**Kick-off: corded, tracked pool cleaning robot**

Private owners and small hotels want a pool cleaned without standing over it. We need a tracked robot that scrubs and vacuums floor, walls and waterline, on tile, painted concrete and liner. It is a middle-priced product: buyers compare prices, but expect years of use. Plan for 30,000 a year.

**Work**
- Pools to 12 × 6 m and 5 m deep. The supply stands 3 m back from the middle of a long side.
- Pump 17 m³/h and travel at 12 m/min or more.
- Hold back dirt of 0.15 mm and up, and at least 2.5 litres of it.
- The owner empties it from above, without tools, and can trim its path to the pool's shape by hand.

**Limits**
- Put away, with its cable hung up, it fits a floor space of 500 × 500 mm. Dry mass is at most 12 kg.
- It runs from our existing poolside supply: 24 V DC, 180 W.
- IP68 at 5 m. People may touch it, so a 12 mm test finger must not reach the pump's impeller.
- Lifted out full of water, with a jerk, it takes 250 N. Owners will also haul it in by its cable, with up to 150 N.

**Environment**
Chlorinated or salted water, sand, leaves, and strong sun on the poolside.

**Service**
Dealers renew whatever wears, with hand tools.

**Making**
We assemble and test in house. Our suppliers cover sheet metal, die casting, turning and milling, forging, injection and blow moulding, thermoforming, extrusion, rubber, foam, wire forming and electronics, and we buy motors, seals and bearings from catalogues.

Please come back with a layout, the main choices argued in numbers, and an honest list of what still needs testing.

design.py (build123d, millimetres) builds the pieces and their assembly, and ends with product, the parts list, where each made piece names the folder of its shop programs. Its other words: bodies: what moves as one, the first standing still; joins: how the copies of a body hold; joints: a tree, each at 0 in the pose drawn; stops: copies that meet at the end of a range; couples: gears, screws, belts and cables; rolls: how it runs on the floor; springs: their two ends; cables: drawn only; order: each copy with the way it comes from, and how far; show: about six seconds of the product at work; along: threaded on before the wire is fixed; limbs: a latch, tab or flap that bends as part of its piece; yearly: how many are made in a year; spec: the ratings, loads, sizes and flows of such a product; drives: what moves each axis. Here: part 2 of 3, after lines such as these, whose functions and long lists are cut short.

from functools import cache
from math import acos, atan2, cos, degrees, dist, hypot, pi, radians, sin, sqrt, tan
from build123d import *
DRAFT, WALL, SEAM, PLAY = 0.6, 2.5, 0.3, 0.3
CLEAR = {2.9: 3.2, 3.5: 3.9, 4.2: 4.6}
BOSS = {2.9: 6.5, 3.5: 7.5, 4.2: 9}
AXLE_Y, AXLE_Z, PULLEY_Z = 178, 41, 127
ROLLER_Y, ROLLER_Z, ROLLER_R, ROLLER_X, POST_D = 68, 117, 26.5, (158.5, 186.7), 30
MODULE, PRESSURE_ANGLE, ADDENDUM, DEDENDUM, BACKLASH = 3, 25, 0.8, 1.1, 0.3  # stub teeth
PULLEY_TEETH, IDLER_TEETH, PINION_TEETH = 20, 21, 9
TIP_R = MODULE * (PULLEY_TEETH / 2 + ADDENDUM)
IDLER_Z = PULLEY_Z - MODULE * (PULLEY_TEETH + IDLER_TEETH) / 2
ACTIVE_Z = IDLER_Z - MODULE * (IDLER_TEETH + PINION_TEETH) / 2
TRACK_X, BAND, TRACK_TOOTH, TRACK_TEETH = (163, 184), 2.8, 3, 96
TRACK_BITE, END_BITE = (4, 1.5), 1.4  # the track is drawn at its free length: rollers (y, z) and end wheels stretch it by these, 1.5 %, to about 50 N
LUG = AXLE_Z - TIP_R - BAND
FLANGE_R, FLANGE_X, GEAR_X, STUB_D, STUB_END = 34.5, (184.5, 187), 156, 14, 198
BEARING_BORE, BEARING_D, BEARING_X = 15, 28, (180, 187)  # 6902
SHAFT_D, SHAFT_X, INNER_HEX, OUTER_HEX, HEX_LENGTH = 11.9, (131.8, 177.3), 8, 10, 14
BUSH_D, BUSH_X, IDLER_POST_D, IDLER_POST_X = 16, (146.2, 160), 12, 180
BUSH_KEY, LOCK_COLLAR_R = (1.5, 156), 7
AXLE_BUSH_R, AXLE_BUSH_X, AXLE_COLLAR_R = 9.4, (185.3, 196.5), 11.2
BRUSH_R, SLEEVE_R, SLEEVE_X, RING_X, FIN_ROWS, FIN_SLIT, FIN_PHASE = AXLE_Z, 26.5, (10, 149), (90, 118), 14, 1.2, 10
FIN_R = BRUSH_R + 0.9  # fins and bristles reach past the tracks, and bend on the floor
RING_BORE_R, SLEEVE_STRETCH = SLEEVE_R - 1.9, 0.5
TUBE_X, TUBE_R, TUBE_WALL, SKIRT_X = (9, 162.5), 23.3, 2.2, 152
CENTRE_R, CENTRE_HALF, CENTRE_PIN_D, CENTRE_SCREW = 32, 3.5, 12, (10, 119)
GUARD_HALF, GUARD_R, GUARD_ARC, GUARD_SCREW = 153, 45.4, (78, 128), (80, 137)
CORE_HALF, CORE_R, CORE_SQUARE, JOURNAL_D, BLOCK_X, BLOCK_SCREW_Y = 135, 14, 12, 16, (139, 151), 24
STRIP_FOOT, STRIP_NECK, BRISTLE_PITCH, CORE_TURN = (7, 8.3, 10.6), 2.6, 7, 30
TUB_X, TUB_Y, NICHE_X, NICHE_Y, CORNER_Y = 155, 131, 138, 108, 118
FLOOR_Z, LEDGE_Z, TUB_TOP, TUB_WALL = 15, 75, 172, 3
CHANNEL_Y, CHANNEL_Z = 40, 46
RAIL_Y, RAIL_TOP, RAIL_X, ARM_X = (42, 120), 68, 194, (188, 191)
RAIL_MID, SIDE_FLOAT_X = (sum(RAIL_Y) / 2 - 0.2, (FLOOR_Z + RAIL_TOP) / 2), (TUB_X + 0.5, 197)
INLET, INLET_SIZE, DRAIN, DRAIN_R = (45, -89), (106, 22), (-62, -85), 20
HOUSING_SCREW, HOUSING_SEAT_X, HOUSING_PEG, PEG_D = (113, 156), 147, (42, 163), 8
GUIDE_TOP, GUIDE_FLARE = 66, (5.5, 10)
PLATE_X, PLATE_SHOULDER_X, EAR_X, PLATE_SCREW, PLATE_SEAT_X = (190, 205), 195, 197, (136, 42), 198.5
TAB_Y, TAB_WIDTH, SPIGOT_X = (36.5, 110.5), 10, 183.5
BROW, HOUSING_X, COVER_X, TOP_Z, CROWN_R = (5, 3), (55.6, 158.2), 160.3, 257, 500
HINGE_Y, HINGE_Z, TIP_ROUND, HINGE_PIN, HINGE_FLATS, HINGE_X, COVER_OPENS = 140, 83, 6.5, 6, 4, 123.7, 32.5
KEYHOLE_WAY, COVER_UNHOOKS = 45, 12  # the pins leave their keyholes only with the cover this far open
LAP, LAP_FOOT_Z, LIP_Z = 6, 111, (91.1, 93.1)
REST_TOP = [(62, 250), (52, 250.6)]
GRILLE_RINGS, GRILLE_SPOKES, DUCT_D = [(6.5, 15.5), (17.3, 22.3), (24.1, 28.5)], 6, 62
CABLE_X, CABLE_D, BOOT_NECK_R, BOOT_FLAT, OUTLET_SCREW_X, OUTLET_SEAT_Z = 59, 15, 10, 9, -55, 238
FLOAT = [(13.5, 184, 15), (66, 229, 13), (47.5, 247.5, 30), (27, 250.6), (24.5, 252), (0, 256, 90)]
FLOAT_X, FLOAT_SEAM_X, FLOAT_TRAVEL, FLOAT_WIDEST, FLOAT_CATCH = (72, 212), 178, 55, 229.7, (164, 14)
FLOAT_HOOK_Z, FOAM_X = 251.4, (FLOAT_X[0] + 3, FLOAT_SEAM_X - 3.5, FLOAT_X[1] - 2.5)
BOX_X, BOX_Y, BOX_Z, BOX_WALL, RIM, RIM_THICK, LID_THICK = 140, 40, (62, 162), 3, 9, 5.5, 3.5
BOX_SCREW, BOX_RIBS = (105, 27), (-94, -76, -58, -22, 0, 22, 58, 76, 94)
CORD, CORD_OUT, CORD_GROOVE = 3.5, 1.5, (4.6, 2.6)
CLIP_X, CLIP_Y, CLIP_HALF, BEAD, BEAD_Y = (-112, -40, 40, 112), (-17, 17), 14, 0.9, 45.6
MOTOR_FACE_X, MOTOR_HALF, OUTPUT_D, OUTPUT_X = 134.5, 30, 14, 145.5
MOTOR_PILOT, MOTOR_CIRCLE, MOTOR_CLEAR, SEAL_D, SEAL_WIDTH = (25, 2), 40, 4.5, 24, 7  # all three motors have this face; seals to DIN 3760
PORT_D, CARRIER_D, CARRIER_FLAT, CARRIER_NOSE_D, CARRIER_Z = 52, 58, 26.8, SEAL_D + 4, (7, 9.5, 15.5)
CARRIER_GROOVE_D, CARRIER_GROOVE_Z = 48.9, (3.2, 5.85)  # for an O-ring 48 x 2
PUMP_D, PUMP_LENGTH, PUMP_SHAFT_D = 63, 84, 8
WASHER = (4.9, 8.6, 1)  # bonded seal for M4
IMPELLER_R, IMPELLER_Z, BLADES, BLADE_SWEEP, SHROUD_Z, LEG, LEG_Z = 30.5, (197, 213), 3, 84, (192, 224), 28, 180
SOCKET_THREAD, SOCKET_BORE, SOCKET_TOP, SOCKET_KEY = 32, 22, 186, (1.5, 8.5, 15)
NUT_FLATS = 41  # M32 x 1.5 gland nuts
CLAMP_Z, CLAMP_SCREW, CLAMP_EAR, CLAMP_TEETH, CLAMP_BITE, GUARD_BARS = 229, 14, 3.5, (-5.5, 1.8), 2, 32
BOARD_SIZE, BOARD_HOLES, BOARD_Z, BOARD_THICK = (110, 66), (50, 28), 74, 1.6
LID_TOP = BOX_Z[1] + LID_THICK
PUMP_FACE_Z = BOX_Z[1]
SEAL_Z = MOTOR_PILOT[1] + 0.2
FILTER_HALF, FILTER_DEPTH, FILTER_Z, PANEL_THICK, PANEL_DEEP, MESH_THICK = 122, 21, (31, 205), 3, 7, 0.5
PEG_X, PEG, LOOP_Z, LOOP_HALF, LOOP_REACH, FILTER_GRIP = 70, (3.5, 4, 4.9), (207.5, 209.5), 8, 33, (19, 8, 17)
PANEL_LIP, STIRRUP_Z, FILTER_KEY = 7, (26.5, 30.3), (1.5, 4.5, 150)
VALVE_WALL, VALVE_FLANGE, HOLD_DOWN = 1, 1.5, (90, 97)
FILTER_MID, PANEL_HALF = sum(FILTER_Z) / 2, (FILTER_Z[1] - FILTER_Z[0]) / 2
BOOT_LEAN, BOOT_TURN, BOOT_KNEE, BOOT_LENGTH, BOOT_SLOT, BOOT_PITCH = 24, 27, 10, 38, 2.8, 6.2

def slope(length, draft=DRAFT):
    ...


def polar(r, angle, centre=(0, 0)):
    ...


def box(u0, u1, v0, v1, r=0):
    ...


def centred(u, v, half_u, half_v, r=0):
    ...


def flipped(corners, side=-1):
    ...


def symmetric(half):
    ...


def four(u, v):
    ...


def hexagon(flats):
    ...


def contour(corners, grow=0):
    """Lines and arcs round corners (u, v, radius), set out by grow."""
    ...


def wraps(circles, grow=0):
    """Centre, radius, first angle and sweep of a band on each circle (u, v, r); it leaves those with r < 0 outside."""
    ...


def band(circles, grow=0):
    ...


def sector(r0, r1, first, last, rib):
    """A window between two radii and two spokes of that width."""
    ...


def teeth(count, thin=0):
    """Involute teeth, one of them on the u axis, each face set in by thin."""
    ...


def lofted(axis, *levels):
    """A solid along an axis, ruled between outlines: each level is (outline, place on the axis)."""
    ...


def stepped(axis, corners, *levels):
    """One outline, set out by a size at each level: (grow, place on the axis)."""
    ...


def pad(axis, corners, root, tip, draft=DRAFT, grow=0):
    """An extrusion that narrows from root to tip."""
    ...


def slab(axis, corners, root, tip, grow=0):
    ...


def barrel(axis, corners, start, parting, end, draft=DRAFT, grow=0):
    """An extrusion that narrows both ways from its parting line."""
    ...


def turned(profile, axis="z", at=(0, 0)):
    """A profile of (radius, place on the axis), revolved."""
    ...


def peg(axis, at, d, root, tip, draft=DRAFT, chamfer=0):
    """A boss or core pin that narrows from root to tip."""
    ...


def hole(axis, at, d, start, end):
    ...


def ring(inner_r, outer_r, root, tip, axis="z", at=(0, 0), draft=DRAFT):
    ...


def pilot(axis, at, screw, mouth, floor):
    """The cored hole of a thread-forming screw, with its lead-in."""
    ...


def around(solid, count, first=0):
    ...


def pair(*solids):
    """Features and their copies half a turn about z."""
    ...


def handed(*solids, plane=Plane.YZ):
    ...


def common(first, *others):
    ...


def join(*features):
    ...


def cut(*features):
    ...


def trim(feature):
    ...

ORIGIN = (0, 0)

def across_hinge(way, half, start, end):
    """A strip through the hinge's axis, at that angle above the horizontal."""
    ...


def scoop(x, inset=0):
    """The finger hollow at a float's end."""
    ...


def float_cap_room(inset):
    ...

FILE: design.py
@cache
def make_float_cap():
    x, y = FLOAT_CATCH
    outline, inside = symmetric(FLOAT), FLOAT_HOOK_Z
    hook = [(FLOAT_X[1] - 1.5, inside - 2.65), (x - 1.5, inside - 2.1), (x - 1.5, inside - 0.9), (x + 0.8, inside + 0.88), (x + 1.6, inside + 0.88), (x + 1.6, inside - 0.6), (FLOAT_X[1] - 1.5, inside - 0.1)]
    arm = common(slab("y", hook, y - 3, y + 3), pad("x", centred(y, inside, 2.9, 5), FLOAT_X[1], x - 2)).cut(scoop(FLOAT_X[1], 1))
    with BuildPart() as cap:
        join(stepped("x", outline, (0, FLOAT_SEAM_X), (-0.35, FLOAT_X[1] - 1), (-1.3, FLOAT_X[1])), pad("x", outline, FLOAT_SEAM_X, FLOAT_SEAM_X - 3, grow=-1.9))
        cut(scoop(FLOAT_X[1]), float_cap_room(2.2), peg("x", (0, FLOAT_WIDEST - 7), 2.5, FLOAT_X[1], FLOAT_X[1] - 0.6))
        join(*handed(arm, plane=Plane.XZ))
    return cap.part


@cache
def make_float_core():  # steam-moulded beads, 50 g/l; with the side floats it trims the robot to about 0.7 kg under water
    (start, step, end), (x, y) = FOAM_X, FLOAT_CATCH
    with BuildPart() as core:
        join(slab("x", symmetric(FLOAT), start, step, -1.9), slab("x", symmetric(FLOAT), step, end, -4))  # it fills shell and cap
        cut(*[scoop(at, 3) for at in FLOAT_X], slab("z", box(x - 3, FLOAT_X[1], -y - 4, y + 4), FLOAT_HOOK_Z - 4, 260))  # room for the finger hollows, and a way for the cap's hooks
    return core.part

# ---------------------------------------------------------------- chassis
def tub_plan(end_y):
    quarter = [(TUB_X, NICHE_Y - 3), (NICHE_X, NICHE_Y), (NICHE_X, CORNER_Y), (NICHE_X - 10 - TUB_Y + end_y, end_y, 6)]
    return symmetric([*[(x, -y, *r) for x, y, *r in quarter[::-1]], *quarter])


def tub_room(inset):
    floor, depth = FLOOR_Z + inset, TUB_TOP - FLOOR_Z
    room = stepped("z", tub_plan(TUB_Y), (-inset - slope(depth) * 0.5 * inset / TUB_WALL - 0.1, floor), (-inset + slope(depth) * 0.5 * inset / TUB_WALL - 0.1, TUB_TOP + 1))
    return room.cut(channel(inset))


def channel(grow=0):
    return slab("x", symmetric([(CHANNEL_Y + 1, 0), (CHANNEL_Y, CHANNEL_Z, 4)]), -160, 160, grow)


def rail_outline():
    return [(RAIL_Y[0], FLOOR_Z), (RAIL_Y[1] - 0.7, FLOOR_Z), (RAIL_Y[1], AXLE_Z), (RAIL_Y[1] - 0.7, RAIL_TOP), (RAIL_Y[0], RAIL_TOP)]


def rail_pocket():
    return pad("x", box(RAIL_Y[0] + 3.1, RAIL_Y[1] - 3.6, FLOOR_Z + 3.1, RAIL_TOP - 3.1, 2), NICHE_X - 3, PLATE_X[1], -DRAFT)


def axle_notch():
    """Open toward the end: for the axle's bush, and wider for its collar."""
    notch = lambda r: [(AXLE_Y - r, AXLE_Z - r, r - 0.1), (AXLE_Y + 16, AXLE_Z - r), (AXLE_Y + 16, AXLE_Z + r), (AXLE_Y - r, AXLE_Z + r, r - 0.1)]
    return pad("x", notch(AXLE_BUSH_R + 0.05), ARM_X[0] - 1, 200, -DRAFT), pad("x", notch(AXLE_COLLAR_R + 0.8), ARM_X[1], 200, -DRAFT)


def hinge_keyhole():
    return hole("x", (HINGE_Y, HINGE_Z), HINGE_PIN + 0.4, HINGE_X - 5, HINGE_X + 1), slab("x", across_hinge(KEYHOLE_WAY, (HINGE_FLATS + PLAY) / 2, 0, 12), HINGE_X - 5, HINGE_X + 1)


def filter_guide():
    """A channel round one end of a filter, with fins above it that lead the filter in."""
    floor, (wide, high), mid = FLOOR_Z + TUB_WALL, GUIDE_FLARE, -INLET[1]
    x, y, s = FILTER_HALF + PLAY, FILTER_DEPTH + PANEL_DEEP + PLAY, slope(GUIDE_TOP - floor)
    fin = lambda at: [(at + 1, floor), (at + wide + 2.5, floor), (at + wide + 1.6, GUIDE_TOP + high), (at + wide + s, GUIDE_TOP + high), (at + s, GUIDE_TOP), (at + 1, GUIDE_TOP - 2)]
    flanks = [common(slab("x", [(mid + side * v, z) for v, z in fin(y)], x - 11, x - 5), pad("z", centred(x - 8, mid, 1.5, 50), floor, 80)) for side in (-1, 1)]
    ends = [common(slab("y", fin(x), mid + v - 3, mid + v + 3), pad("z", centred(x, mid + v, 20, 1.5), floor, 80)) for v in (-14, 14)]
    return pad("z", box(x - 10.3, x + 2.7, mid - y - 2.7, mid + y + 2.7), floor, GUIDE_TOP).cut(pad("z", centred(0, mid, x, y), floor, GUIDE_TOP + 1, -DRAFT)), *flanks, *ends


@cache
def make_chassis():
    ends = lambda *features: handed(*features, plane=Plane.XZ)
    corners = lambda *features: handed(*ends(*features))
    roof, floor, roller = CHANNEL_Z + TUB_WALL, FLOOR_Z + TUB_WALL, (ROLLER_Y, ROLLER_Z)
    top_edge = symmetric([(140, 0), (140, 126), (86, 157, 12), (58, 157, 5), (50, TUB_TOP, 5)])
    arm = [(RAIL_Y[1] - 2.4, FLOOR_Z + 1), (AXLE_Y + 12, AXLE_Z - 16.5, 3), (AXLE_Y + 12, AXLE_Z + 16.5, 3), (RAIL_Y[1] - 2.4, RAIL_TOP - 1)]
    arm_draft = slab("y", [(ARM_X[0] + 0.4, 10), (ARM_X[0], AXLE_Z), (ARM_X[0] + 0.4, 72), (200, 72), (200, 10)], 100, 200)
    ear = [(TUB_Y - 2, LEDGE_Z - 4), (HINGE_Y + TIP_ROUND, HINGE_Z - TIP_ROUND, 5), (HINGE_Y + TIP_ROUND, HINGE_Z + TIP_ROUND, 6), (TUB_Y - 2, HINGE_Z + TIP_ROUND + 0.3)]
    tab = [(NICHE_Y - 0.5, 135), (CORNER_Y + 0.2, 135), (CORNER_Y, HOUSING_SCREW[1] + 6, 3), (NICHE_Y, HOUSING_SCREW[1] + 6, 3)]
    block_screw = (sum(BLOCK_X) / 2, BLOCK_SCREW_Y)
    with BuildPart() as chassis:
        # Tub, with the active brush's channel under the motor unit
        join(lofted("z", (contour(tub_plan(TUB_Y - 0.65)), FLOOR_Z), (contour(tub_plan(TUB_Y)), LEDGE_Z), (contour(tub_plan(TUB_Y - 1.05)), TUB_TOP + 0.5)))
        trim(slab("x", top_edge, -160, 160))
        join(*corners(pad("x", rail_outline(), NICHE_X - 2.3, RAIL_X).cut(rail_pocket())))
        cut(tub_room(TUB_WALL), channel())
        # Each corner's niche: a shelf that shuts it level with the cover's lip, and the boss for the side housing
        join(*corners(pad("x", box(NICHE_Y - 4, CORNER_Y + 0.2, *LIP_Z), NICHE_X - 1, HOUSING_X[1] - WALL - 0.1, 0.55).cut(tub_room(TUB_WALL / 2))))
        join(*corners(slab("x", tab, NICHE_X - TUB_WALL - 1, NICHE_X).cut(tub_room(TUB_WALL)), peg("x", HOUSING_SCREW, BOSS[4.2], NICHE_X - 1, HOUSING_SEAT_X)))
        # Axle arms with open notches, their rims in line with the rails' roofs and floors; and the side plates' tabs
        join(*corners(common(pad("x", arm, ARM_X[0], RAIL_X), arm_draft).cut(pad("x", arm, ARM_X[1], 200, -DRAFT, -2.2)), peg("x", PLATE_SCREW, BOSS[4.2], ARM_X[1] - 1, PLATE_SEAT_X)))
        join(*corners(*[pad("x", box(y - TAB_WIDTH / 2, y + TAB_WIDTH / 2, FLOOR_Z, FLOOR_Z + 2), RAIL_X - 6, EAR_X + 0.5) for y in TAB_Y], pad("x", box(TAB_Y[0] - 6, RAIL_Y[0] + 2, FLOOR_Z + 0.1, FLOOR_Z + 2.9), RAIL_X - 20, RAIL_X - 1)))
        cut(*corners(*axle_notch(), pilot("x", PLATE_SCREW, 4.2, PLATE_SEAT_X, 187)))
        # Roller posts, bushing seats and idler posts
        join(*corners(ring(POST_D / 2 - 2.8, POST_D / 2, TUB_X, PLATE_X[0] - WALL, "x", roller), ring(POST_D / 2 - 1, POST_D / 2 + 2, TUB_X, ROLLER_X[0] - PLAY, "x", roller), peg("x", roller, BOSS[4.2] + 0.4, TUB_X, SPIGOT_X)))
        ribs = [pad("x", centred(*roller, *half), TUB_X, PLATE_X[0] - WALL - 0.2) for half in ((POST_D / 2 - 1.8, 1), (1, POST_D / 2 - 1.8))]
        join(*corners(*[rib.cut(peg("x", roller, 13.4, SPIGOT_X, PLATE_X[0], -DRAFT)) for rib in ribs]))  # these centre the side plate's spigots
        join(*handed(peg("x", (0, PULLEY_Z), BUSH_D + 6, TUB_X, BUSH_X[1]), peg("x", (0, IDLER_Z), IDLER_POST_D, TUB_X, IDLER_POST_X, chamfer=0.5), ring(IDLER_POST_D / 2 + 1.4, IDLER_POST_D / 2 + 3.2, TUB_X, GEAR_X + 1.7, "x", (0, IDLER_Z))))
        cut(*corners(pilot("x", roller, 4.2, SPIGOT_X, TUB_X + 0.5), pilot("x", HOUSING_SCREW, 4.2, HOUSING_SEAT_X, NICHE_X - TUB_WALL)))
        cut(*handed(pilot("x", (0, IDLER_Z), 4.2, IDLER_POST_X, TUB_X + 0.5), turned([(0, 150), (BUSH_D / 2, 150), (BUSH_D / 2, BUSH_X[1] - 0.5), (BUSH_D / 2 + 0.5, BUSH_X[1]), (0, BUSH_X[1])], "x", (0, PULLEY_Z))))
        cut(*handed(pad("x", centred(0, PULLEY_Z + BUSH_D / 2 + 2, BUSH_KEY[0] + 0.15, 3), BUSH_KEY[1] - 0.5, BUSH_X[1], -DRAFT)), *corners(hole("x", HOUSING_PEG, PEG_D + PLAY, 150, TUB_X)))
        # Hinge ears and bosses for the brush guards
        join(*corners(slab("x", ear, HINGE_X - 3.2, HINGE_X), peg("z", GUARD_SCREW, BOSS[3.5], LEDGE_Z, LEDGE_Z - 13.5), pad("z", box(GUARD_SCREW[0] - 1, GUARD_SCREW[0] + 1, TUB_Y - 1, GUARD_SCREW[1]), LEDGE_Z, LEDGE_Z - 10)))
        cut(*corners(*hinge_keyhole(), pilot("z", GUARD_SCREW, 3.5, LEDGE_Z, LEDGE_Z - 11.5)))
        # Floor: inlets, filter guides, drains, and the seats of what is screwed on from below
        join(*pair(pad("z", centred(*INLET, INLET_SIZE[0] / 2 + 3, INLET_SIZE[1] / 2 + 3, 6), floor, FILTER_Z[0] - VALVE_FLANGE)))
        join(*corners(*filter_guide()))
        cut(*pair(pad("z", centred(FILTER_HALF + 4, INLET[1], 3.9, FILTER_KEY[0] + 1), FILTER_Z[0], GUIDE_TOP + 1, -DRAFT)))  # only this end takes the filter's key
        join(*corners(pad("z", centred(FILTER_HALF - 4, -INLET[1], 5, 1.1), floor, FILTER_Z[0])))
        join(*corners(peg("z", CENTRE_SCREW, BOSS[3.5], floor, floor + 10), peg("z", block_screw, BOSS[3.5], roof, roof + 9), ring(BOSS[4.2] / 2 + 0.2, BOSS[4.2] / 2 + 2.2, roof, roof + 3, at=BOX_SCREW)))
        drain = lofted("z", *[(sector(6, DRAIN_R, 0, 90, 3), z) for z in (FLOOR_Z, floor)])
        cut(*pair(pad("z", centred(*INLET, INLET_SIZE[0] / 2, INLET_SIZE[1] / 2, 3), FLOOR_Z, 35, -DRAFT), hole("z", DRAIN, 4.2, FLOOR_Z, floor), *[d.translate((*DRAIN, 0)) for d in around(drain, 4, 45)]))
        cut(*corners(pilot("z", CENTRE_SCREW, 3.5, FLOOR_Z, FLOOR_Z + 11.5), pilot("z", block_screw, 3.5, CHANNEL_Z, CHANNEL_Z + 10.5), hole("z", BOX_SCREW, CLEAR[4.2], CHANNEL_Z, roof)))
    return chassis.part


@cache
def make_side_float():  # closed-cell foam, 50 g/l
    with BuildPart() as block:
        join(slab("z", centred(0, 0, (RAIL_Y[1] - RAIL_Y[0]) / 2 - 4, (RAIL_TOP - FLOOR_Z) / 2 - 3.6), 0, SIDE_FLOAT_X[1] - SIDE_FLOAT_X[0]))
    return block.part


@cache
def make_drain_flap():
    with BuildPart() as flap:
        join(turned([(0, -1.5), (DRAIN_R + 4, -1.5), (DRAIN_R + 4, 0), (2, 0), (2, TUB_WALL), (2.7, TUB_WALL), (1.2, TUB_WALL + 4), (0, TUB_WALL + 4)]))
    return flap.part


# ---------------------------------------------------------------- running gear; each piece's z is the product's x
ROLLER_BEND = (ROLLER_Y + TRACK_BITE[0], ROLLER_Z + TRACK_BITE[1], -(ROLLER_R + LUG + BAND))
TRACK_PATH = [(0, PULLEY_Z, TIP_R), *flipped([ROLLER_BEND]), (END_BITE - AXLE_Y, AXLE_Z, TIP_R), (AXLE_Y - END_BITE, AXLE_Z, TIP_R), ROLLER_BEND]


def track_teeth():
    """Place and outward angle of each tooth on the band's middle line, from the pulley's top."""
    arcs = wraps(TRACK_PATH, BAND / 2)
    runs = []
    for (centre, r, first, sweep), (following, r2, first2, _) in zip(arcs, arcs[1:] + arcs[:1]):
        a, b = polar(r, first + sweep, centre), polar(r2, first2, following)
        runs.append((r * radians(sweep), lambda t, c=centre, r=r, f=first, s=sweep: (polar(r, f + s * t, c), f + s * t)))
        runs.append((dist(a, b), lambda t, a=a, b=b, f=first2: ((a[0] + (b[0] - a[0]) * t, a[1] + (b[1] - a[1]) * t), f)))
    length = sum(run for run, _ in runs)
    places = []
    for k in range(TRACK_TEETH):
        s = (runs[0][0] / 2 + k * length / TRACK_TEETH) % length
        for run, at in runs:
            if s <= run:
                places.append(at(s / run))
                break
            s -= run
    return places


@cache
def make_track():  # TPU of 95 Shore A; moulded in the shape in which it lies
    x0, x1 = TRACK_X
    on_band = lambda place, angle, outline: [polar(along, angle + 90, polar(out, angle, place)) for along, out in outline]
    tooth = symmetric([(2.4, -BAND / 4), (1.2, -BAND / 2 - TRACK_TOOTH)])
    lug = lambda top: symmetric([(4, BAND / 4), (3.3, top - 1.2), (2.3, top)])
    places, top = track_teeth(), BAND / 2 + LUG
    with BuildPart() as track:
        join(lofted("z", (band(TRACK_PATH, BAND), x0), (band(TRACK_PATH, BAND), x1)))
        cut(lofted("z", (band(TRACK_PATH, 0.02), x0), (band(TRACK_PATH, 0.02), x1)))
        teeth_and_lugs = [slab("z", on_band(*place, tooth), x0 + 0.3, x1 - 0.3) for place in places]
        teeth_and_lugs += [lofted("z", *[(contour(on_band(*place, lug(top - drop))), x) for drop, x in ((2.5, x0 + 0.2), (0, x0 + 2.5), (0, x1 - 2.5), (2.5, x1 - 0.2))]) for place in places[::2]]
        join(*teeth_and_lugs)
    return track.part


def wheel_phase():
    """The turn of the rear end wheel that puts a gap under the track's tooth."""
    _, angle = max(track_teeth(), key=lambda place: place[0][0])
    return (angle + 180 / PULLEY_TEETH) % (360 / PULLEY_TEETH)


def toothed_rim(count, root, tip):
    return lofted("z", (teeth(count), root), (teeth(count, slope(tip - root, 0.55)), tip))


def rim_room(count):
    return MODULE * (count / 2 - DEDENDUM) - 2


def spokes(count, r0, r1, root, tip, first=0):
    return around(pad("z", box(r0, r1, -0.9, 0.9), root, tip), count, first)


def flange():
    return ring(rim_room(PULLEY_TEETH) - 1, FLANGE_R, *FLANGE_X, draft=0)


@cache
def make_drive_pulley():
    room, web, seat = rim_room(PULLEY_TEETH), SHAFT_X[1] + 0.2, BEARING_D / 2 - 0.045
    hub_x = BUSH_X[1] + 2 + PLAY
    with BuildPart() as pulley:
        join(toothed_rim(PULLEY_TEETH, FLANGE_X[0], GEAR_X), flange())
        cut(peg("z", ORIGIN, 2 * room, GEAR_X, web), peg("z", ORIGIN, 2 * room, FLANGE_X[1], BEARING_X[0]))
        join(peg("z", ORIGIN, 16.5, web, hub_x), *spokes(5, 7, room + 0.5, web, hub_x + 2))
        join(turned([(seat, BEARING_X[0]), (seat + 2.6, BEARING_X[0]), (seat + 2.5, BEARING_X[1]), (seat + 0.5, BEARING_X[1]), (seat, BEARING_X[1] - 0.5)]))
        cut(pad("z", hexagon(OUTER_HEX + 0.02), web, hub_x, -0.55), hole("z", ORIGIN, BEARING_D - 5, BEARING_X[0] - 0.6, BEARING_X[0]))
    return pulley.part


@cache
def make_idler_gear():
    room, end, web = rim_room(IDLER_TEETH) + 0.4, GEAR_X + 20, GEAR_X + 2
    with BuildPart() as gear:
        join(toothed_rim(IDLER_TEETH, GEAR_X, end))
        cut(peg("z", ORIGIN, 2 * room, GEAR_X, web), peg("z", ORIGIN, 2 * room, end, web + WALL))
        join(peg("z", ORIGIN, IDLER_POST_D + 5.5, web + WALL, IDLER_POST_X - PLAY), *spokes(10, IDLER_POST_D / 2 + 1.5, room + 0.5, web + WALL, end - 1))
        cut(peg("z", ORIGIN, IDLER_POST_D + 0.7, web, IDLER_POST_X))
    return gear.part


@cache
def make_lock_ring():
    with BuildPart() as lock:
        join(turned([(CLEAR[4.2] / 2, 0), (13, 0), (13, 2), (12.5, WALL), (CLEAR[4.2] / 2, WALL)]), ring(LOCK_COLLAR_R - 2, LOCK_COLLAR_R, WALL, WALL + 4))
    return lock.part


@cache
def make_pinion():
    with BuildPart() as pinion:
        join(lofted("z", (teeth(PINION_TEETH), GEAR_X), (teeth(PINION_TEETH), TRACK_X[0] - 1)), pad("z", hexagon(INNER_HEX + 0.3), GEAR_X, BLOCK_X[0], 0.55))
        cut(peg("z", ORIGIN, 15, TRACK_X[0] - 1, GEAR_X + WALL), peg("z", ORIGIN, 4, GEAR_X + WALL, BLOCK_X[0] + 2))
    return pinion.part


@cache
def make_guide_roller():
    (x0, x1), bore = ROLLER_X, POST_D / 2 + 0.2
    mid, s = (x0 + x1) / 2, slope((x1 - x0) / 2)
    half = lambda x, way: [(bore + s + 0.5, x), (bore + 2.4, x), (bore + 2.4 + s, mid + way * 1.2), (ROLLER_R - 2.4 - 2 * s, mid + way * 1.2), (ROLLER_R - 2.4 - s, x), (ROLLER_R - s - 0.6, x), (ROLLER_R - s, x - way * 0.6)]
    with BuildPart() as roller:
        join(turned([(bore, mid), (bore + s, x0 + 0.5), *half(x0, -1), (ROLLER_R, mid), *half(x1, 1)[::-1], (bore + s, x1 - 0.5)]))
    return roller.part

@cache
def make_bushing():
    """Its nose enters the seal carrier, and so brings the gearmotor into line; the pulley shuts it in."""
    r, bore, (x0, x1), wall = BUSH_D / 2 + 0.045, SHAFT_D / 2 + 0.1, BUSH_X, TUB_X - TUB_WALL
    with BuildPart() as bush:
        join(turned([(bore, x0), (r - 0.9, x0), (r - 0.1, x0 + 0.8), (r - 0.1, wall - 1), (r, wall), (r, x1), (r + 3, x1), (r + 3, x1 + 2), (bore + 0.6, x1 + 2), (bore + slope(x1 + 1.5 - x0), x1 + 1.5)]))
        join(pad("z", box(-BUSH_KEY[0], BUSH_KEY[0], r - 1, r + 2), x1, BUSH_KEY[1]))  # the key stops it turning
    return bush.part


@cache
def make_axle_bush():
    """The end wheel's bearing, which is changed when sand has worn it; its square side keys it in the arm's notch."""
    r, (x0, x1), collar = AXLE_BUSH_R, AXLE_BUSH_X, ARM_X[1]
    with BuildPart() as bush:
        join(pad("z", [(-r, -r, r - 0.1), (r, -r, 3), (r, r, 3), (-r, r, r - 0.1)], collar, x0), hole("z", ORIGIN, 2 * AXLE_COLLAR_R, collar, collar + 1.8), peg("z", ORIGIN, 2 * r, collar + 1.8, x1, chamfer=0.5))
        cut(turned([(0, x0), (STUB_D / 2 + 0.6, x0), (STUB_D / 2 + 0.12, x0 + 0.5), (STUB_D / 2, x1), (0, x1)]))
    return bush.part


@cache
def make_drive_shaft():
    r, (x0, x1) = SHAFT_D / 2, SHAFT_X
    with BuildPart() as shaft:
        join(turned([(0, x0), (INNER_HEX / 2 - 0.5, x0), (r, x0 + r - INNER_HEX / 2 + 0.5), (r, x1 - r + OUTER_HEX / 2 - 0.5), (OUTER_HEX / 2 - 0.5, x1), (0, x1)]))
        for flats, a, b in ((INNER_HEX, x0, x0 + HEX_LENGTH), (OUTER_HEX, x1 - HEX_LENGTH - 1, x1)):
            cut(hole("z", ORIGIN, 20, a, b).cut(slab("z", hexagon(flats), a, b)))
    return shaft.part


# ---------------------------------------------------------------- main brushes
def tube_r(x):
    return TUBE_R + slope(x - TUBE_X[0])


@cache
def make_end_wheel():
    room, web = rim_room(PULLEY_TEETH), TRACK_X[0] - 0.5
    fit, tip = tube_r(web) - TUBE_WALL + 0.03, SKIRT_X - 4
    with BuildPart() as wheel:
        join(toothed_rim(PULLEY_TEETH, FLANGE_X[0], web), flange())
        cut(peg("z", ORIGIN, 2 * room, FLANGE_X[1], web + WALL))
        join(turned([(fit - 2.4, web), (fit, web), (fit - slope(web - tip - 0.7), tip + 0.7), (fit - 0.9, tip), (fit - 2.2, tip)]), *around(pad("z", box(fit - 1, fit + 2.4, -2, 2), web, web - 6), 4))
        join(peg("z", ORIGIN, STUB_D + 0.4, web + WALL, STUB_END, chamfer=0.7), *spokes(5, 6, room + 0.5, web + WALL, FLANGE_X[0]))
        cut(peg("z", ORIGIN, STUB_D - 4.6, web, STUB_END - WALL))
        cut(*around(hole("z", (16, 0), 6, web, web + WALL), 5, 36))  # the tube floods and drains through these
    return wheel.part


@cache
def make_brush_tube():
    x0, x1 = TUBE_X
    r, bore = tube_r(SKIRT_X), lambda x: tube_r(x) - TUBE_WALL
    skirt = [(FLANGE_R - 1.2, SKIRT_X), (FLANGE_R - 0.12, SKIRT_X + 1.2), (FLANGE_R, x1), (FLANGE_R - 2, x1), (FLANGE_R - 2.3, SKIRT_X + 2.2)]
    with BuildPart() as tube:
        join(turned([(bore(x0), x0), (TUBE_R - 0.5, x0), (TUBE_R, x0 + 0.5), (r, SKIRT_X), *skirt, (r + 0.2, SKIRT_X + 2.2), (r + 0.1, x1), (bore(x1), x1)]))
        cut(*around(pad("z", box(18, 28, -2.1, 2.1), x1, x1 - 6.5), 4))  # keys
    return tube.part


@cache
def make_tube_plug():
    x0, fit, bore = TUBE_X[0], TUBE_R - TUBE_WALL + 0.14, CENTRE_PIN_D / 2 + 0.25
    face = CENTRE_HALF + PLAY
    with BuildPart() as plug:
        join(turned([(bore + 0.5, face), (bore + 2.4, face), (bore + 2.6, x0 - WALL), (SLEEVE_R + 1.5, x0 - WALL), (SLEEVE_R + 1.5, x0), (fit, x0), (fit - 0.07, x0 + 6.3), (fit - 0.7, x0 + 7), (fit - 2, x0 + 7),
                     (fit - 2.2, x0), (bore + 2.5, x0), (bore + 2.3, x0 + 9), (bore - 0.1, x0 + 9), (bore + 0.05, face + 0.5)]))
    return plug.part


@cache
def make_brush_sleeve():  # a closed sleeve stretched on
    x0, x1 = SLEEVE_X
    blade = (RING_X[0] - x0 + FIN_SLIT - 0.8) / 3
    spans = [*[(x0 + k * blade, x0 + (k + 1) * blade - FIN_SLIT) for k in range(3)], (RING_X[1] + 0.8, x1 - 1)]
    fin = [(SLEEVE_R - 0.5, -0.9), (FIN_R, -0.45), (FIN_R, 0.45), (SLEEVE_R - 0.5, 0.9)]
    with BuildPart() as sleeve:
        join(turned([(tube_r(x0) - SLEEVE_STRETCH, x0), (SLEEVE_R, x0), (SLEEVE_R, x1), (tube_r(x1) - SLEEVE_STRETCH, x1)]))
        join(*[blade for span in spans for blade in around(slab("z", fin, *span), FIN_ROWS, FIN_PHASE)])
    return sleeve.part


@cache
def make_climbing_ring():
    with BuildPart() as foam:
        join(ring(RING_BORE_R, BRUSH_R, *RING_X, draft=0))
    return foam.part


def support_foot():
    x, y = CENTRE_SCREW[0], CENTRE_SCREW[1] - AXLE_Y
    return symmetric([(0, y - 5.2), (x + 5, y - 5, 3), (x + 4.7, y + 8, 3), (1, -28)])


@cache
def make_centre_support():
    """About the rear brushes' axis."""
    wall_y, floor = TUB_Y - AXLE_Y + 0.1, FLOOR_Z - AXLE_Z
    screw = (CENTRE_SCREW[0], CENTRE_SCREW[1] - AXLE_Y)
    rim = [(CENTRE_R - 2.5, 1.3), (CENTRE_R - 2.4, CENTRE_HALF), (CENTRE_R - 1.2, CENTRE_HALF), (CENTRE_R - 0.1, CENTRE_HALF - 1.3)]
    pin = [(3.4, 0.9), (3.6, 17), (CENTRE_PIN_D / 2 - 0.8, 17), (CENTRE_PIN_D / 2 - 0.15, 16.3), (CENTRE_PIN_D / 2, 1.3), (7.3, 1.3), (7.4, CENTRE_HALF), (8.9, CENTRE_HALF), (9, 1.3)]
    half = [(0, 0.9), *pin, *rim]
    tongue = [(wall_y, floor - 3), (-10, floor - 3), (-10, 14), (wall_y, 14, 3)]
    with BuildPart() as support:
        join(turned([*half, (CENTRE_R, 0), *[(r, -x) for r, x in half[::-1]]], "x"), slab("x", tongue, -1.3, 1.3))
        join(common(slab("z", support_foot(), floor - 3, floor + 1), barrel("x", box(-70, -20, floor - 6, floor), -16, 0, 16, 0.52)))
        cut(*handed(hole("z", screw, CLEAR[3.5], floor - 4, floor + 1)))
    return support.part


# ---------------------------------------------------------------- active brush
def strip_slot(grow=0):
    (width, r0, r1), neck = STRIP_FOOT, STRIP_NECK / 2 + grow
    half = [(r0 - grow, width / 2 + grow), (r1 + grow, width / 2 + grow), (r1 + grow, neck), (CORE_R + 0.6, neck)]
    return [*half, *[(r, -v) for r, v in half[::-1]]]


@cache
def make_active_core():
    with BuildPart() as core:
        join(hole("z", ORIGIN, 2 * CORE_R, -CORE_HALF, CORE_HALF))
        cut(slab("z", centred(0, 0, CORE_SQUARE / 2, CORE_SQUARE / 2), -CORE_HALF, CORE_HALF), *around(slab("z", strip_slot(0.15), -CORE_HALF, CORE_HALF), 4))
    return core.part


@cache
def make_bristle_strip():
    count, reach = int(2 * CORE_HALF / BRISTLE_PITCH), ACTIVE_Z + FIN_R - BRUSH_R
    blade = lambda z: [(CORE_R, z - 1.2), (reach - 3, z - 1.2), (reach, z - 2.7), (reach, z + 2.7), (reach - 3, z + 1.2), (CORE_R, z + 1.2)]
    with BuildPart() as strip:
        join(slab("z", strip_slot(), 0.2 - CORE_HALF, CORE_HALF - 0.2), *[slab("y", blade((k - (count - 1) / 2) * BRISTLE_PITCH), -0.6, 0.6) for k in range(count)])
    return strip.part


@cache
def make_active_cap():
    face, plug = BLOCK_X[0] - 1, CORE_SQUARE / 2 + 0.08
    with BuildPart() as cap:
        join(hole("z", ORIGIN, 2 * CORE_R, CORE_HALF, face), peg("z", ORIGIN, JOURNAL_D + 4, face, BLOCK_X[0] - 0.5), peg("z", ORIGIN, JOURNAL_D, face, GEAR_X, chamfer=0.5))
        join(stepped("z", centred(0, 0, plug, plug, 0.6), (0, CORE_HALF), (-0.12, CORE_HALF - 11.3), (-0.5, CORE_HALF - 12)))
        cut(pad("z", hexagon(INNER_HEX + 0.25), GEAR_X, CORE_HALF - 12, 0.55))
    return cap.part


@cache
def make_bearing_block():
    """About the active brush's axis."""
    (x0, x1), roof, mid = BLOCK_X, CHANNEL_Z - ACTIVE_Z, sum(BLOCK_X) / 2
    web = symmetric([(8, -5), (BLOCK_SCREW_Y - 6, roof - 1)])
    with BuildPart() as block:
        join(peg("x", ORIGIN, JOURNAL_D + 6, x1, x0), slab("x", web, x1 - WALL, x1), pad("x", box(-BLOCK_SCREW_Y - 6, BLOCK_SCREW_Y + 6, roof - 3, roof), x1, x0))
        cut(peg("x", ORIGIN, JOURNAL_D + 0.5, x0, x1), *handed(hole("z", (mid, BLOCK_SCREW_Y), CLEAR[3.5], roof - 4, roof + 1), plane=Plane.XZ))
    return block.part


# ---------------------------------------------------------------- sealed motor unit
def box_plan():
    return centred(0, 0, BOX_X, BOX_Y, 8)


def box_room(inset):
    return pad("z", box_plan(), BOX_Z[1], BOX_Z[0] + inset, 0.55, -inset)


def motor_holes():
    return [polar(MOTOR_CIRCLE / 2, 45 + 90 * k) for k in range(4)]


def port(axis, at, face):
    """The bore for a seal carrier whose motor has its face there, with a lead-in for the O-ring."""
    r, mouth = PORT_D / 2, face + CARRIER_Z[0]
    return turned([(0, face), (r, face), (r + 0.06, mouth - 0.8), (r + 0.5, mouth), (0, mouth)], axis, at)


@cache
def make_motor_box():
    (bottom, top), shaft, (wide, deep) = BOX_Z, (0, PULLEY_Z), CORD_GROOVE
    floor, under, seat, roof = bottom + BOX_WALL, top - RIM_THICK, MOTOR_FACE_X + CARRIER_Z[0], CHANNEL_Z + TUB_WALL
    with BuildPart() as unit:
        join(pad("z", box_plan(), top, bottom, 0.55), pad("z", box_plan(), top, under, grow=RIM), *handed(peg("x", shaft, CARRIER_D + 0.4, BOX_X - 2, seat)))
        join(*[pad("z", centred(x, side * (BOX_Y + 3), 1.5, 5.5), under, bottom + 8, 0.52) for x in BOX_RIBS for side in (-1, 1)], *[peg("z", at, BOSS[4.2] + 0.2, bottom, roof, chamfer=0.4) for at in four(*BOX_SCREW)])
        cut(box_room(BOX_WALL), slab("z", box_plan(), top - deep, top, CORD_OUT + wide / 2).cut(slab("z", box_plan(), under, top + 1, CORD_OUT - wide / 2)))
        join(*[peg("z", at, BOSS[2.9], floor, BOARD_Z) for at in four(*BOARD_HOLES)], *[pad("z", centred(x, 0, 1, 22), floor, floor + 25) for x in (-120, -58)])
        join(*[pad("z", centred(x, y, 5.5, 1.5), floor, PULLEY_Z - MOTOR_HALF - 0.1) for x, y in four(MOTOR_FACE_X - 2.5, MOTOR_HALF - 6)])  # the gearmotors' flanges bear their torque on these
        cut(*handed(slab("y", [(seat, under - 0.3), (seat, under), (BOX_X + 12, under + 0.1), (BOX_X + 12, under - 0.3)], -MOTOR_HALF - 1, MOTOR_HALF + 1), port("x", shaft, MOTOR_FACE_X)))
        cut(*[pilot("z", at, 2.9, BOARD_Z, floor - 0.4) for at in four(*BOARD_HOLES)], *[pilot("z", at, 4.2, roof, bottom) for at in four(*BOX_SCREW)])
    return unit.part


@cache
def make_motor_lid():
    under, socket, seat = BOX_Z[1], (CABLE_X, 0), PUMP_FACE_Z + CARRIER_Z[0]
    with BuildPart() as lid:
        join(pad("z", box_plan(), under, LID_TOP, grow=RIM))
        join(pad("z", box_plan(), LID_TOP, LID_TOP + BEAD, grow=RIM - 0.1).cut(slab("z", box_plan(), LID_TOP, LID_TOP + 2, BEAD_Y - BOX_Y)))  # the clips catch behind this bead
        join(pad("z", box_plan(), under, under - 2.5, grow=-BOX_WALL - 0.25).cut(slab("z", box_plan(), under - 3, under, -BOX_WALL - 2.2)))
        join(pad("z", box_plan(), LID_TOP, LID_TOP + 6, grow=-1.6).cut(pad("z", box_plan(), LID_TOP, LID_TOP + 7, -DRAFT, -4)), *[pad("z", centred(x, 0, 1, BOX_Y - 3), LID_TOP, LID_TOP + 5.5) for x in (-115, -85, -55, 85, 115)])
        join(peg("z", ORIGIN, CARRIER_D + 0.4, LID_TOP, seat), *[peg("z", at, BOSS[3.5] + 0.3, LID_TOP, LEG_Z + 1.5, chamfer=0.4) for at in four(LEG, LEG)])
        join(pad("z", box(-9, 9, CARRIER_FLAT + 0.2, CARRIER_D / 2 + 0.6), LID_TOP, PUMP_FACE_Z + CARRIER_Z[1]))  # lies on the carrier's flat, against the pump's torque
        cut(port("z", ORIGIN, PUMP_FACE_Z), *[pilot("z", at, 3.5, LEG_Z + 1.5, LID_TOP) for at in four(LEG, LEG)])
        cut(peg("z", socket, SOCKET_THREAD + 0.3, under, LID_TOP, -DRAFT))
    return lid.part


@cache
def make_lid_clip():
    back, under, top = BOX_Y + RIM + 0.2, BOX_Z[1] - RIM_THICK, LID_TOP + BEAD
    barb, tip = BEAD_Y - 0.1, BEAD_Y - 3.6
    upper = [(back + 2.2, top + 2.2, 1.5), (tip, top + 1.9), (tip, top + 0.4), (barb - 0.5, LID_TOP + 0.05), (barb, LID_TOP + 0.05), (barb, top), (back, top)]
    lower = [(back, under), (tip + 1.5, under), (tip, under - 0.6), (tip, under - 1.9), (back + 2.2, under - 2.2, 1.5)]
    with BuildPart() as clip:
        join(barrel("x", [*upper, *lower], -CLIP_HALF, 0, CLIP_HALF, 0.55))
    return clip.part


def carrier_outline():
    """Radius and height of the seal carrier's outside, from the motor's face."""
    (shoulder, face, end), (g0, g1), r, nose = CARRIER_Z, CARRIER_GROOVE_Z, PORT_D / 2 - 0.2, CARRIER_NOSE_D / 2
    groove = [(r, g0), (CARRIER_GROOVE_D / 2, g0), (CARRIER_GROOVE_D / 2, g1), (r, g1)]
    return [(r - 0.6, 0), (r, 0.6), *groove, (r, shoulder), (CARRIER_D / 2, shoulder), (CARRIER_D / 2, face), (nose, face), (nose, end - 0.5), (nose - 0.5, end)]


def carrier_bore():
    """The seats of the motor's pilot, of the lip seal and of the bushing's nose."""
    centre, seal, bush, floor, end = MOTOR_PILOT[0] / 2, SEAL_D / 2, BUSH_D / 2, SEAL_Z + SEAL_WIDTH, CARRIER_Z[2]
    return [(centre + 0.4, 0), (centre, 0.4), (centre, SEAL_Z), (seal, SEAL_Z + 0.8), (seal, floor), (bush, floor), (bush, end - 0.6), (bush + 0.6, end)]


@cache
def make_seal_carrier():
    """Centres a motor in its lip seal, takes its screws metal on metal, and leads its heat to the water. The motor's face is at z = 0."""
    with BuildPart() as carrier:
        join(turned([*carrier_outline(), *carrier_bore()[::-1]]))
        cut(slab("z", box(-20, 20, CARRIER_FLAT, CARRIER_D), 0, CARRIER_Z[2]), *[hole("z", at, MOTOR_CLEAR, 0, CARRIER_Z[2]) for at in motor_holes()])
    return carrier.part


@cache
def make_carrier_seal():
    with BuildPart() as seal:
        Torus((PORT_D + CARRIER_GROOVE_D) / 4, 1)
    return seal.part


@cache
def make_lid_seal():
    with BuildPart() as seal:
        with BuildLine(Plane.XY) as path:
            add(Face(Wire([Edge.make_line(*run) if len(run) == 2 else Edge.make_three_point_arc(*run) for run in contour(box_plan(), CORD_OUT)])).outer_wire())
        with BuildSketch(Plane(path.line @ 0, z_dir=path.line % 0)):
            Circle(CORD / 2)
        sweep(path=path.line)
    return seal.part


@cache
def make_motor_shim():
    """A wedge that takes out the draft of the box's wall, so that the shaft stands square; its tab fits only downward."""
    half = MOTOR_HALF
    thick = lambda y: BOX_X - BOX_WALL - MOTOR_FACE_X - slope(BOX_Z[1] - PULLEY_Z - y, 0.55)
    with BuildPart() as shim:
        join(slab("z", symmetric([(5, -half - 6, 2), (5, -half), (half, -half, 4), (half, half, 4)]), 0, 4))
        trim(slab("x", [(-40, 0), (half + 1, 0), (half + 1, thick(half + 1)), (-40, thick(-40))], -40, 40))
        cut(hole("z", ORIGIN, PORT_D + 0.2, 0, 4))
    return shim.part


@cache
def make_sealing_washer():
    bore, outer, thick = WASHER
    with BuildPart() as washer:
        join(ring(bore / 2, outer / 2, 0, thick, draft=0))
    return washer.part


def motor_pilot():
    return peg("z", ORIGIN, MOTOR_PILOT[0] - 0.04, 0, MOTOR_PILOT[1], 0, 0.3)


@cache
def make_gearmotor():
    """Flange, gearbox and can; the flange's face is at z = 0."""
    with BuildPart() as motor:
        join(slab("z", centred(0, 0, MOTOR_HALF, MOTOR_HALF, 4), -6, 0), motor_pilot(), turned([(0, -6), (26, -6), (26, -40), (24.5, -40), (24.5, -86), (24, -86), (24, -93), (10, -94), (9, -97), (0, -97)]))
        cut(hole("z", ORIGIN, OUTPUT_D + 0.1, -16, MOTOR_PILOT[1]), *[hole("z", at, 4, -9, 0) for at in motor_holes()])
    return motor.part


@cache
def make_gearmotor_output():
    end = OUTPUT_X - MOTOR_FACE_X
    with BuildPart() as output:
        join(peg("z", ORIGIN, OUTPUT_D, -15.9, end, 0, 0.8))
        cut(slab("z", hexagon(INNER_HEX + 0.1), SHAFT_X[0] - MOTOR_FACE_X - 0.1, end))
    return output.part


@cache
def make_pump_motor():
    r = PUMP_D / 2
    with BuildPart() as motor:
        join(turned([(0, 0), (r - 1, 0), (r, -1), (r, 6 - PUMP_LENGTH), (r - 3, 3 - PUMP_LENGTH), (12, 3 - PUMP_LENGTH), (11, -PUMP_LENGTH), (0, -PUMP_LENGTH)]), motor_pilot())
        cut(hole("z", ORIGIN, 36.4, -72, -10), hole("z", ORIGIN, PUMP_SHAFT_D + 0.06, -80, MOTOR_PILOT[1]), *[hole("z", at, 4, -9, 0) for at in motor_holes()])
    return motor.part


def d_section(grow, root, tip, draft=0):
    return common(peg("z", ORIGIN, 6 + 2 * grow, root, tip, draft), pad("z", box(-4, 2.3 + grow, -4, 4), root, tip, draft))


@cache
def make_pump_rotor():
    shoulder, end = (z - PUMP_FACE_Z for z in (IMPELLER_Z[0] - 1, IMPELLER_Z[1] - 2))
    with BuildPart() as rotor:
        join(hole("z", ORIGIN, 35.6, -71.8, -10.2), peg("z", ORIGIN, PUMP_SHAFT_D, -79.8, shoulder, 0, 0.3), d_section(0, shoulder, end))
        cut(hole("z", ORIGIN, 3, end - 9, end))
    return rotor.part


def blade_row(angle, r0, r1, below, above):
    z = IMPELLER_Z[0] + 2 + (IMPELLER_Z[1] - IMPELLER_Z[0] - 4) * angle / BLADE_SWEEP
    return Wire.make_polygon([(*polar(r, -angle), z + dz) for r, dz in ((r0, -below[0]), (r1, -below[1]), (r1, above[1]), (r0, above[0]))])


@cache
def make_impeller():
    """Left-handed blades of about 51 mm pitch: turning anticlockwise from above at 2800 rpm, they lift some 17 m3/h."""
    z0, z1 = IMPELLER_Z
    blade = Solid.make_loft([blade_row(BLADE_SWEEP * k / 6, 5, IMPELLER_R, (1.8, 1), (1.8, 1)) for k in range(7)])
    with BuildPart() as impeller:
        join(peg("z", ORIGIN, 13, z0 - 1, z1 + 1, 0.5, 1), *around(blade, BLADES))
        cut(d_section(0.16, z0 - 1, z1 - 1.8, 0.52), hole("z", ORIGIN, 3.3, z1 - 2, z1 + 1))
    return impeller.part


def clamp_screws():
    return [(CABLE_X + side * CLAMP_SCREW, CLAMP_Z) for side in (-1, 1)]


@cache
def make_shroud():
    (z0, z1), bore = SHROUD_Z, DUCT_D / 2 + 0.7
    post, (outer, _), (inner, _) = (OUTLET_SCREW_X, 0), *REST_TOP
    blade = [(LEG + 3, z0 + 4), (LEG + 8, z0 + 4), (outer + 1, z1 - 2), (outer + 1, REST_TOP[0][1]), *REST_TOP, (inner - 0.5, z1), (LEG + 3, z1)]
    rest = common(slab("y", blade, LEG - 2, LEG + 2), barrel("z", box(LEG, outer, LEG - 1.4, LEG + 1.4), z0, z1, TOP_Z))
    end, top, back, soffit = CABLE_X + CLAMP_SCREW + 3.2, CLAMP_Z + 4.5, -CABLE_D / 2 - 3.2, z0 + 16
    arm = [(LEG, z0 + 1), (LEG + 3, z0 + 1), (LEG + 10, soffit), (end + 1, soffit), (end + 1, top), (LEG + 10, top), (LEG + 4, z1), (LEG, z1)]
    brace = [(LEG, -LEG - 1.3), (end - 2, back - 2.8), (end - 2, back - 0.4), (LEG, -LEG + 1.3)]
    with BuildPart() as shroud:
        join(peg("z", ORIGIN, 2 * bore + 5.4, z1, z0), *[peg("z", at, 12.7, z1, LEG_Z) for at in four(LEG, LEG)])
        join(slab("z", [(-30, -14), (-30, 14), (post[0] - 5, 5, 3), (post[0] - 5, -5, 3)], z1 - 3, z1), peg("z", post, BOSS[3.5] + 0.3, z1, OUTLET_SEAT_Z))
        # The cable clamp's arm stands beside the plug, so that the plug pulls out past it
        join(common(slab("y", arm, back - 4, back + 1), barrel("z", box(LEG, end, back - 3.2, back), z0, z1, top)), slab("z", [(LEG, back - 1), (end, back - 1), (end, back - 6), (outer, -LEG), (LEG, -LEG)], z1 - WALL, z1))
        join(pad("z", brace, z1, soffit))  # a brace to the leg keeps the cable's pull from twisting the arm
        join(*[pad("z", box(x - 3.2, x + 3.2, back - 6, -CLAMP_EAR), z1, top) for x, _ in clamp_screws()])
        bars = around(pad("z", box(bore - 0.1, bore + 2.2, -1.1, 1.1), z0 + 0.5, LID_TOP + 6), GUARD_BARS)
        join(*[bar for k, bar in enumerate(bars) if k % 8 != 4])  # bars keep fingers from the intake; in the places left out stand the legs
        join(*handed(*handed(rest), plane=Plane.XZ))  # the outlet cover and the side housings bear on these
        cut(peg("z", ORIGIN, 2 * bore, z1, z0), pilot("z", post, 3.5, OUTLET_SEAT_Z, z1 - 0.5), *[pilot("y", at, 3.5, -CLAMP_EAR, back - 3.5) for at in clamp_screws()])
        for at in four(LEG, LEG):
            cut(peg("z", at, 8.4, z1, LEG_Z + 4), hole("z", at, CLEAR[3.5], LEG_Z, z1), hole("z", at, BOSS[3.5] + 0.4, LEG_Z, LEG_Z + 1.5))
    return shroud.part


@cache
def make_cable_clamp():
    """Half of the clamp, about the cable. The other half lies upside down, so that their teeth alternate and kink the cable."""
    r, ear = CABLE_D / 2, CLAMP_SCREW + 4.5
    strap = symmetric([(ear, 0), (ear - 0.1, CLAMP_EAR), (r + 2.8, CLAMP_EAR), (r + 2.7, r + 2.7, 6.5)])
    teeth = [slab("x", [(r + 1, z - 2), (r - CLAMP_BITE, z - 0.5), (r - CLAMP_BITE, z + 0.5), (r + 1, z + 2)], 1 - r, r - 1) for z in CLAMP_TEETH]
    with BuildPart() as clamp:
        join(common(slab("z", strap, -10, 10), pad("y", centred(0, 0, ear + 1, 9), 0, r + 3)))
        cut(hole("z", ORIGIN, CABLE_D, -10, 10).cut(*teeth), *handed(hole("y", (CLAMP_SCREW, 0), CLEAR[3.5], 0, CLAMP_EAR)))
    return clamp.part


@cache
def make_board():
    with BuildPart() as board:
        with BuildSketch():
            RectangleRounded(*BOARD_SIZE, 3)
            with Locations(*four(*BOARD_HOLES)):
                Circle(CLEAR[2.9] / 2, mode=Mode.SUBTRACT)
        extrude(amount=BOARD_THICK)
    return board.part


@cache
def make_desiccant():
    with BuildPart() as bag:
        Box(59.6, 46, 16, align=(Align.CENTER, Align.CENTER, Align.MIN))
        fillet(bag.edges(), 6)
    return bag.part


@cache
def make_lip_seal(shaft, outer):
    r, rim = shaft / 2 - 0.1, outer / 2 + 0.1
    with BuildPart() as seal:
        join(turned([(r + 0.4, 0), (rim - 0.4, 0), (rim, 0.5), (rim, SEAL_WIDTH), (rim - 1.4, SEAL_WIDTH), (rim - 1.4, 1.8), (r + 1.8, 1.8), (r + 1.8, 6), (r + 0.6, 6), (r, 4.8), (r + 0.6, 2.4), (r, 0.8)]))
    return seal.part


def socket_pins():
    return [polar(4.5, 120 * k) for k in range(3)]


@cache
def make_socket():
    """z = 0 lies on the lid; its flange and O-ring bear from below."""
    r, face, top = SOCKET_THREAD / 2, -LID_THICK, SOCKET_TOP - LID_TOP
    with BuildPart() as socket:
        join(turned([(0, face - 3), (r + 5, face - 3), (r + 5, face), (r + 3.35, face), (r + 3.35, face - 1.55), (r + 0.65, face - 1.55), (r + 0.65, face), (r, face), (r, top - 0.8), (r - 0.8, top),
                     (SOCKET_BORE / 2 + 0.5, top), (SOCKET_BORE / 2, top - 0.8), (SOCKET_BORE / 2, 6), (0, 6)]))
        join(*[peg("z", at, 2.3, 6, 13, 0, 0.4) for at in socket_pins()], *[hole("z", at, 2, face - 5, face - 3) for at in socket_pins()])
        join(slab("z", box(-SOCKET_BORE / 2 - 1, -SOCKET_KEY[1], -SOCKET_KEY[0], SOCKET_KEY[0]), 6, SOCKET_KEY[2]))  # the key meets the plug before the pins do
    return socket.part


@cache
def make_socket_seal():
    with BuildPart() as seal:
        Torus(SOCKET_THREAD / 2 + 2, 1)
    return seal.part


@cache
def make_socket_nut():
    with BuildPart() as nut:
        join(slab("z", [(*p, 2) for p in hexagon(NUT_FLATS)], 0, 7))
        cut(hole("z", ORIGIN, SOCKET_THREAD, 0, 7))
    return nut.part


@cache
def make_plug():
    top, r = SOCKET_TOP - LID_TOP, SOCKET_BORE / 2
    with BuildPart() as plug:
        join(turned([(0, 6.1), (r - 0.6, 6.1), (r + 0.1, 7), (r + 0.1, top), (r + 2.7, top), (r + 2.7, top + 3), (r - 1.5, top + 3), (r - 2, top + 18), (0, top + 18)]))
        cut(*[hole("z", at, 2.3, 6, 14) for at in socket_pins()], slab("z", box(-r - 1, -SOCKET_KEY[1], -SOCKET_KEY[0], SOCKET_KEY[0]), 5, SOCKET_KEY[2] + 0.2, 0.15))
    return plug.part


@cache
def make_plug_nut():
    with BuildPart() as nut:
        join(slab("z", [(*p, 2) for p in hexagon(NUT_FLATS)], -10, 5.5))
        cut(hole("z", ORIGIN, SOCKET_THREAD, -10, 3), hole("z", ORIGIN, SOCKET_BORE - 2, 0, 6))
    return nut.part


# ---------------------------------------------------------------- filters
def filter_outline():
    return centred(0, FILTER_MID, FILTER_HALF, PANEL_HALF, 5)


def valve_seat(grow=0):
    return centred(INLET[0], 0, INLET_SIZE[0] / 2 + grow, INLET_SIZE[1] / 2 + grow, 3 + grow)


def filter_windows():
    """The eyes of the four latches, and the pockets in the grip."""
    half, thick, _ = PEG
    eyes = [pad("z", box(x - half - 0.5, x + half + 0.5, side * 12, side * (FILTER_DEPTH + thick + 0.1)), LOOP_Z[0] - 0.3, LOOP_Z[1] + 12, -DRAFT) for x in (-PEG_X, PEG_X) for side in (-1, 1)]
    length, width, height = FILTER_GRIP
    return [*eyes, *handed(pad("z", box(1.1, length - WALL, WALL - width, width - WALL, 1), FILTER_Z[1] + height + 1, FILTER_Z[1]))]


@cache
def make_filter_frame():
    """A panel's lower pegs stand in stirrups; it swings shut, and two latches catch its upper pegs. Lifting their tips with 6 N frees it."""
    (bottom, top), d, (half, thick, _), (length, width, height), (key, proud, key_top) = FILTER_Z, FILTER_DEPTH, PEG, FILTER_GRIP, FILTER_KEY
    latch = common(barrel("y", box(PEG_X - LOOP_HALF, PEG_X + LOOP_HALF, *LOOP_Z), -LOOP_REACH, 0, LOOP_REACH), slab("z", centred(PEG_X, 0, LOOP_HALF + 0.1, LOOP_REACH, LOOP_HALF - 1), top, top + 10))
    root, bar, left, right = d - 4.4, d + thick + 0.1, PEG_X - half - 0.5, PEG_X + half + 0.5
    stirrup = pad("z", box(left - WALL, right + WALL, root, bar + 3), STIRRUP_Z[1], STIRRUP_Z[0]).fuse(pad("z", box(left - WALL, right + WALL, root, d - 0.2), bottom + 1, STIRRUP_Z[1]))
    stirrup = stirrup.cut(pad("z", box(left, right, root - 1, bar), bottom + 0.2, STIRRUP_Z[0] - 1, -DRAFT))
    with BuildPart() as frame:
        join(barrel("y", filter_outline(), -d, 0, d), barrel("y", box(-length, length, top - 1, top + height, 1), -width, 0, width))
        join(*handed(latch, barrel("y", box(PEG_X - LOOP_HALF + 0.2, PEG_X + LOOP_HALF - 0.2, top - 1, LOOP_Z[1] - 0.5), -1.4, 0, 1.4)))
        join(*handed(*handed(stirrup), plane=Plane.XZ))
        join(barrel("y", [(FILTER_HALF - 1, bottom + 4), (FILTER_HALF + proud, bottom + 4), (FILTER_HALF + proud, key_top - 10), (FILTER_HALF - 1, key_top)], -key, 0, key))  # key: it goes in one way round only
        cut(barrel("y", filter_outline(), -d - 1, 0, d + 1, -DRAFT, -2.7))
        cut(pad("z", valve_seat(VALVE_WALL - 0.1), bottom, bottom + 3), *filter_windows())
    return frame.part


def mesh_outline():
    return centred(0, 0, FILTER_HALF - 4.8, PANEL_HALF - 4.8, 0.7)


def panel_peg():
    """Its slope lifts the latch; its back is square."""
    _, thick, long = PEG
    return [(PANEL_HALF - 1, 0), (PANEL_HALF + 2, 0), (PANEL_HALF + long, thick - 1.1), (PANEL_HALF + long, thick), (PANEL_HALF - 1, thick)]


@cache
def make_filter_panel():
    """Rim and lip make a beam that lifts by under 1 mm at the pump's 5 kPa."""
    a, b, outline = FILTER_HALF - 9, PANEL_HALF - 9, centred(0, 0, FILTER_HALF, PANEL_HALF, 5)
    windows = [[(0, 0), (a, 0), (a, b)], [(0, 0), (a, b), (0, b)]]
    bays = [[(0, 0), (a + 7.5, 0), (a + 7.5, b * (1 + 7.5 / a))], [(0, 0), (a * (1 + 7.5 / b), b + 7.5), (0, b + 7.5)]]
    every = lambda *features: handed(*handed(*features), plane=Plane.XZ)
    inside_rim = pad("z", outline, PANEL_THICK, PANEL_DEEP + 1, -DRAFT, -2.7)
    with BuildPart() as panel:
        join(pad("z", outline, 0, PANEL_DEEP, grow=-0.2))
        join(stepped("z", outline, (-2.55, 0), (-2.6, -2.5), (-3.1, -PANEL_LIP)).cut(pad("z", mesh_outline(), 0, -PANEL_LIP - 1, -DRAFT)))
        cut(*every(*[slab("z", [(*p, 4) for p in window], 0, PANEL_THICK, -2) for window in windows]))
        cut(*every(*[common(pad("z", [(*p, 2.2) for p in bay], PANEL_THICK, PANEL_DEEP + 1, -DRAFT, -1.3), inside_rim) for bay in bays]), peg("z", ORIGIN, 8.5, PANEL_DEEP, PANEL_THICK))
        join(*every(slab("x", panel_peg(), PEG_X - PEG[0], PEG_X + PEG[0])))
    return panel.part


@cache
def make_filter_mesh():  # polyester, 100 micron
    with BuildPart() as mesh:
        join(slab("z", mesh_outline(), -MESH_THICK, 0))
    return mesh.part


def duckbill(wall):
    (a, b), root = (size / 2 for size in INLET_SIZE), FILTER_Z[0] - VALVE_FLANGE
    return lofted("z", *[(contour(centred(INLET[0], 0, a + wall, half + wall, r + wall)), z) for half, r, z in ((b, 3, root), (b, 3, root + 14), (0.5, 0.3, root + 54))])


@cache
def make_inlet_valve():
    floor = FILTER_Z[0]
    with BuildPart() as valve:
        join(duckbill(VALVE_WALL), slab("z", valve_seat(4), floor - VALVE_FLANGE, floor))  # the flange lies between filter and inlet
        join(stepped("z", valve_seat(), (VALVE_WALL + 0.7, floor + 2.8), (VALVE_WALL - 0.2, floor + 6)))  # the bead buttons it into the filter
        cut(duckbill(0))
    return valve.part


# ---------------------------------------------------------------- on the cable
def boot_top():
    return Pos(0, 0, BOOT_KNEE) * Rot(-BOOT_LEAN, 0, 0)


def boot_bores():
    return hole("z", ORIGIN, CABLE_D + 0.4, -6, BOOT_KNEE + 1.8), hole("z", ORIGIN, CABLE_D - 0.2, -1.8, BOOT_LENGTH).moved(boot_top())
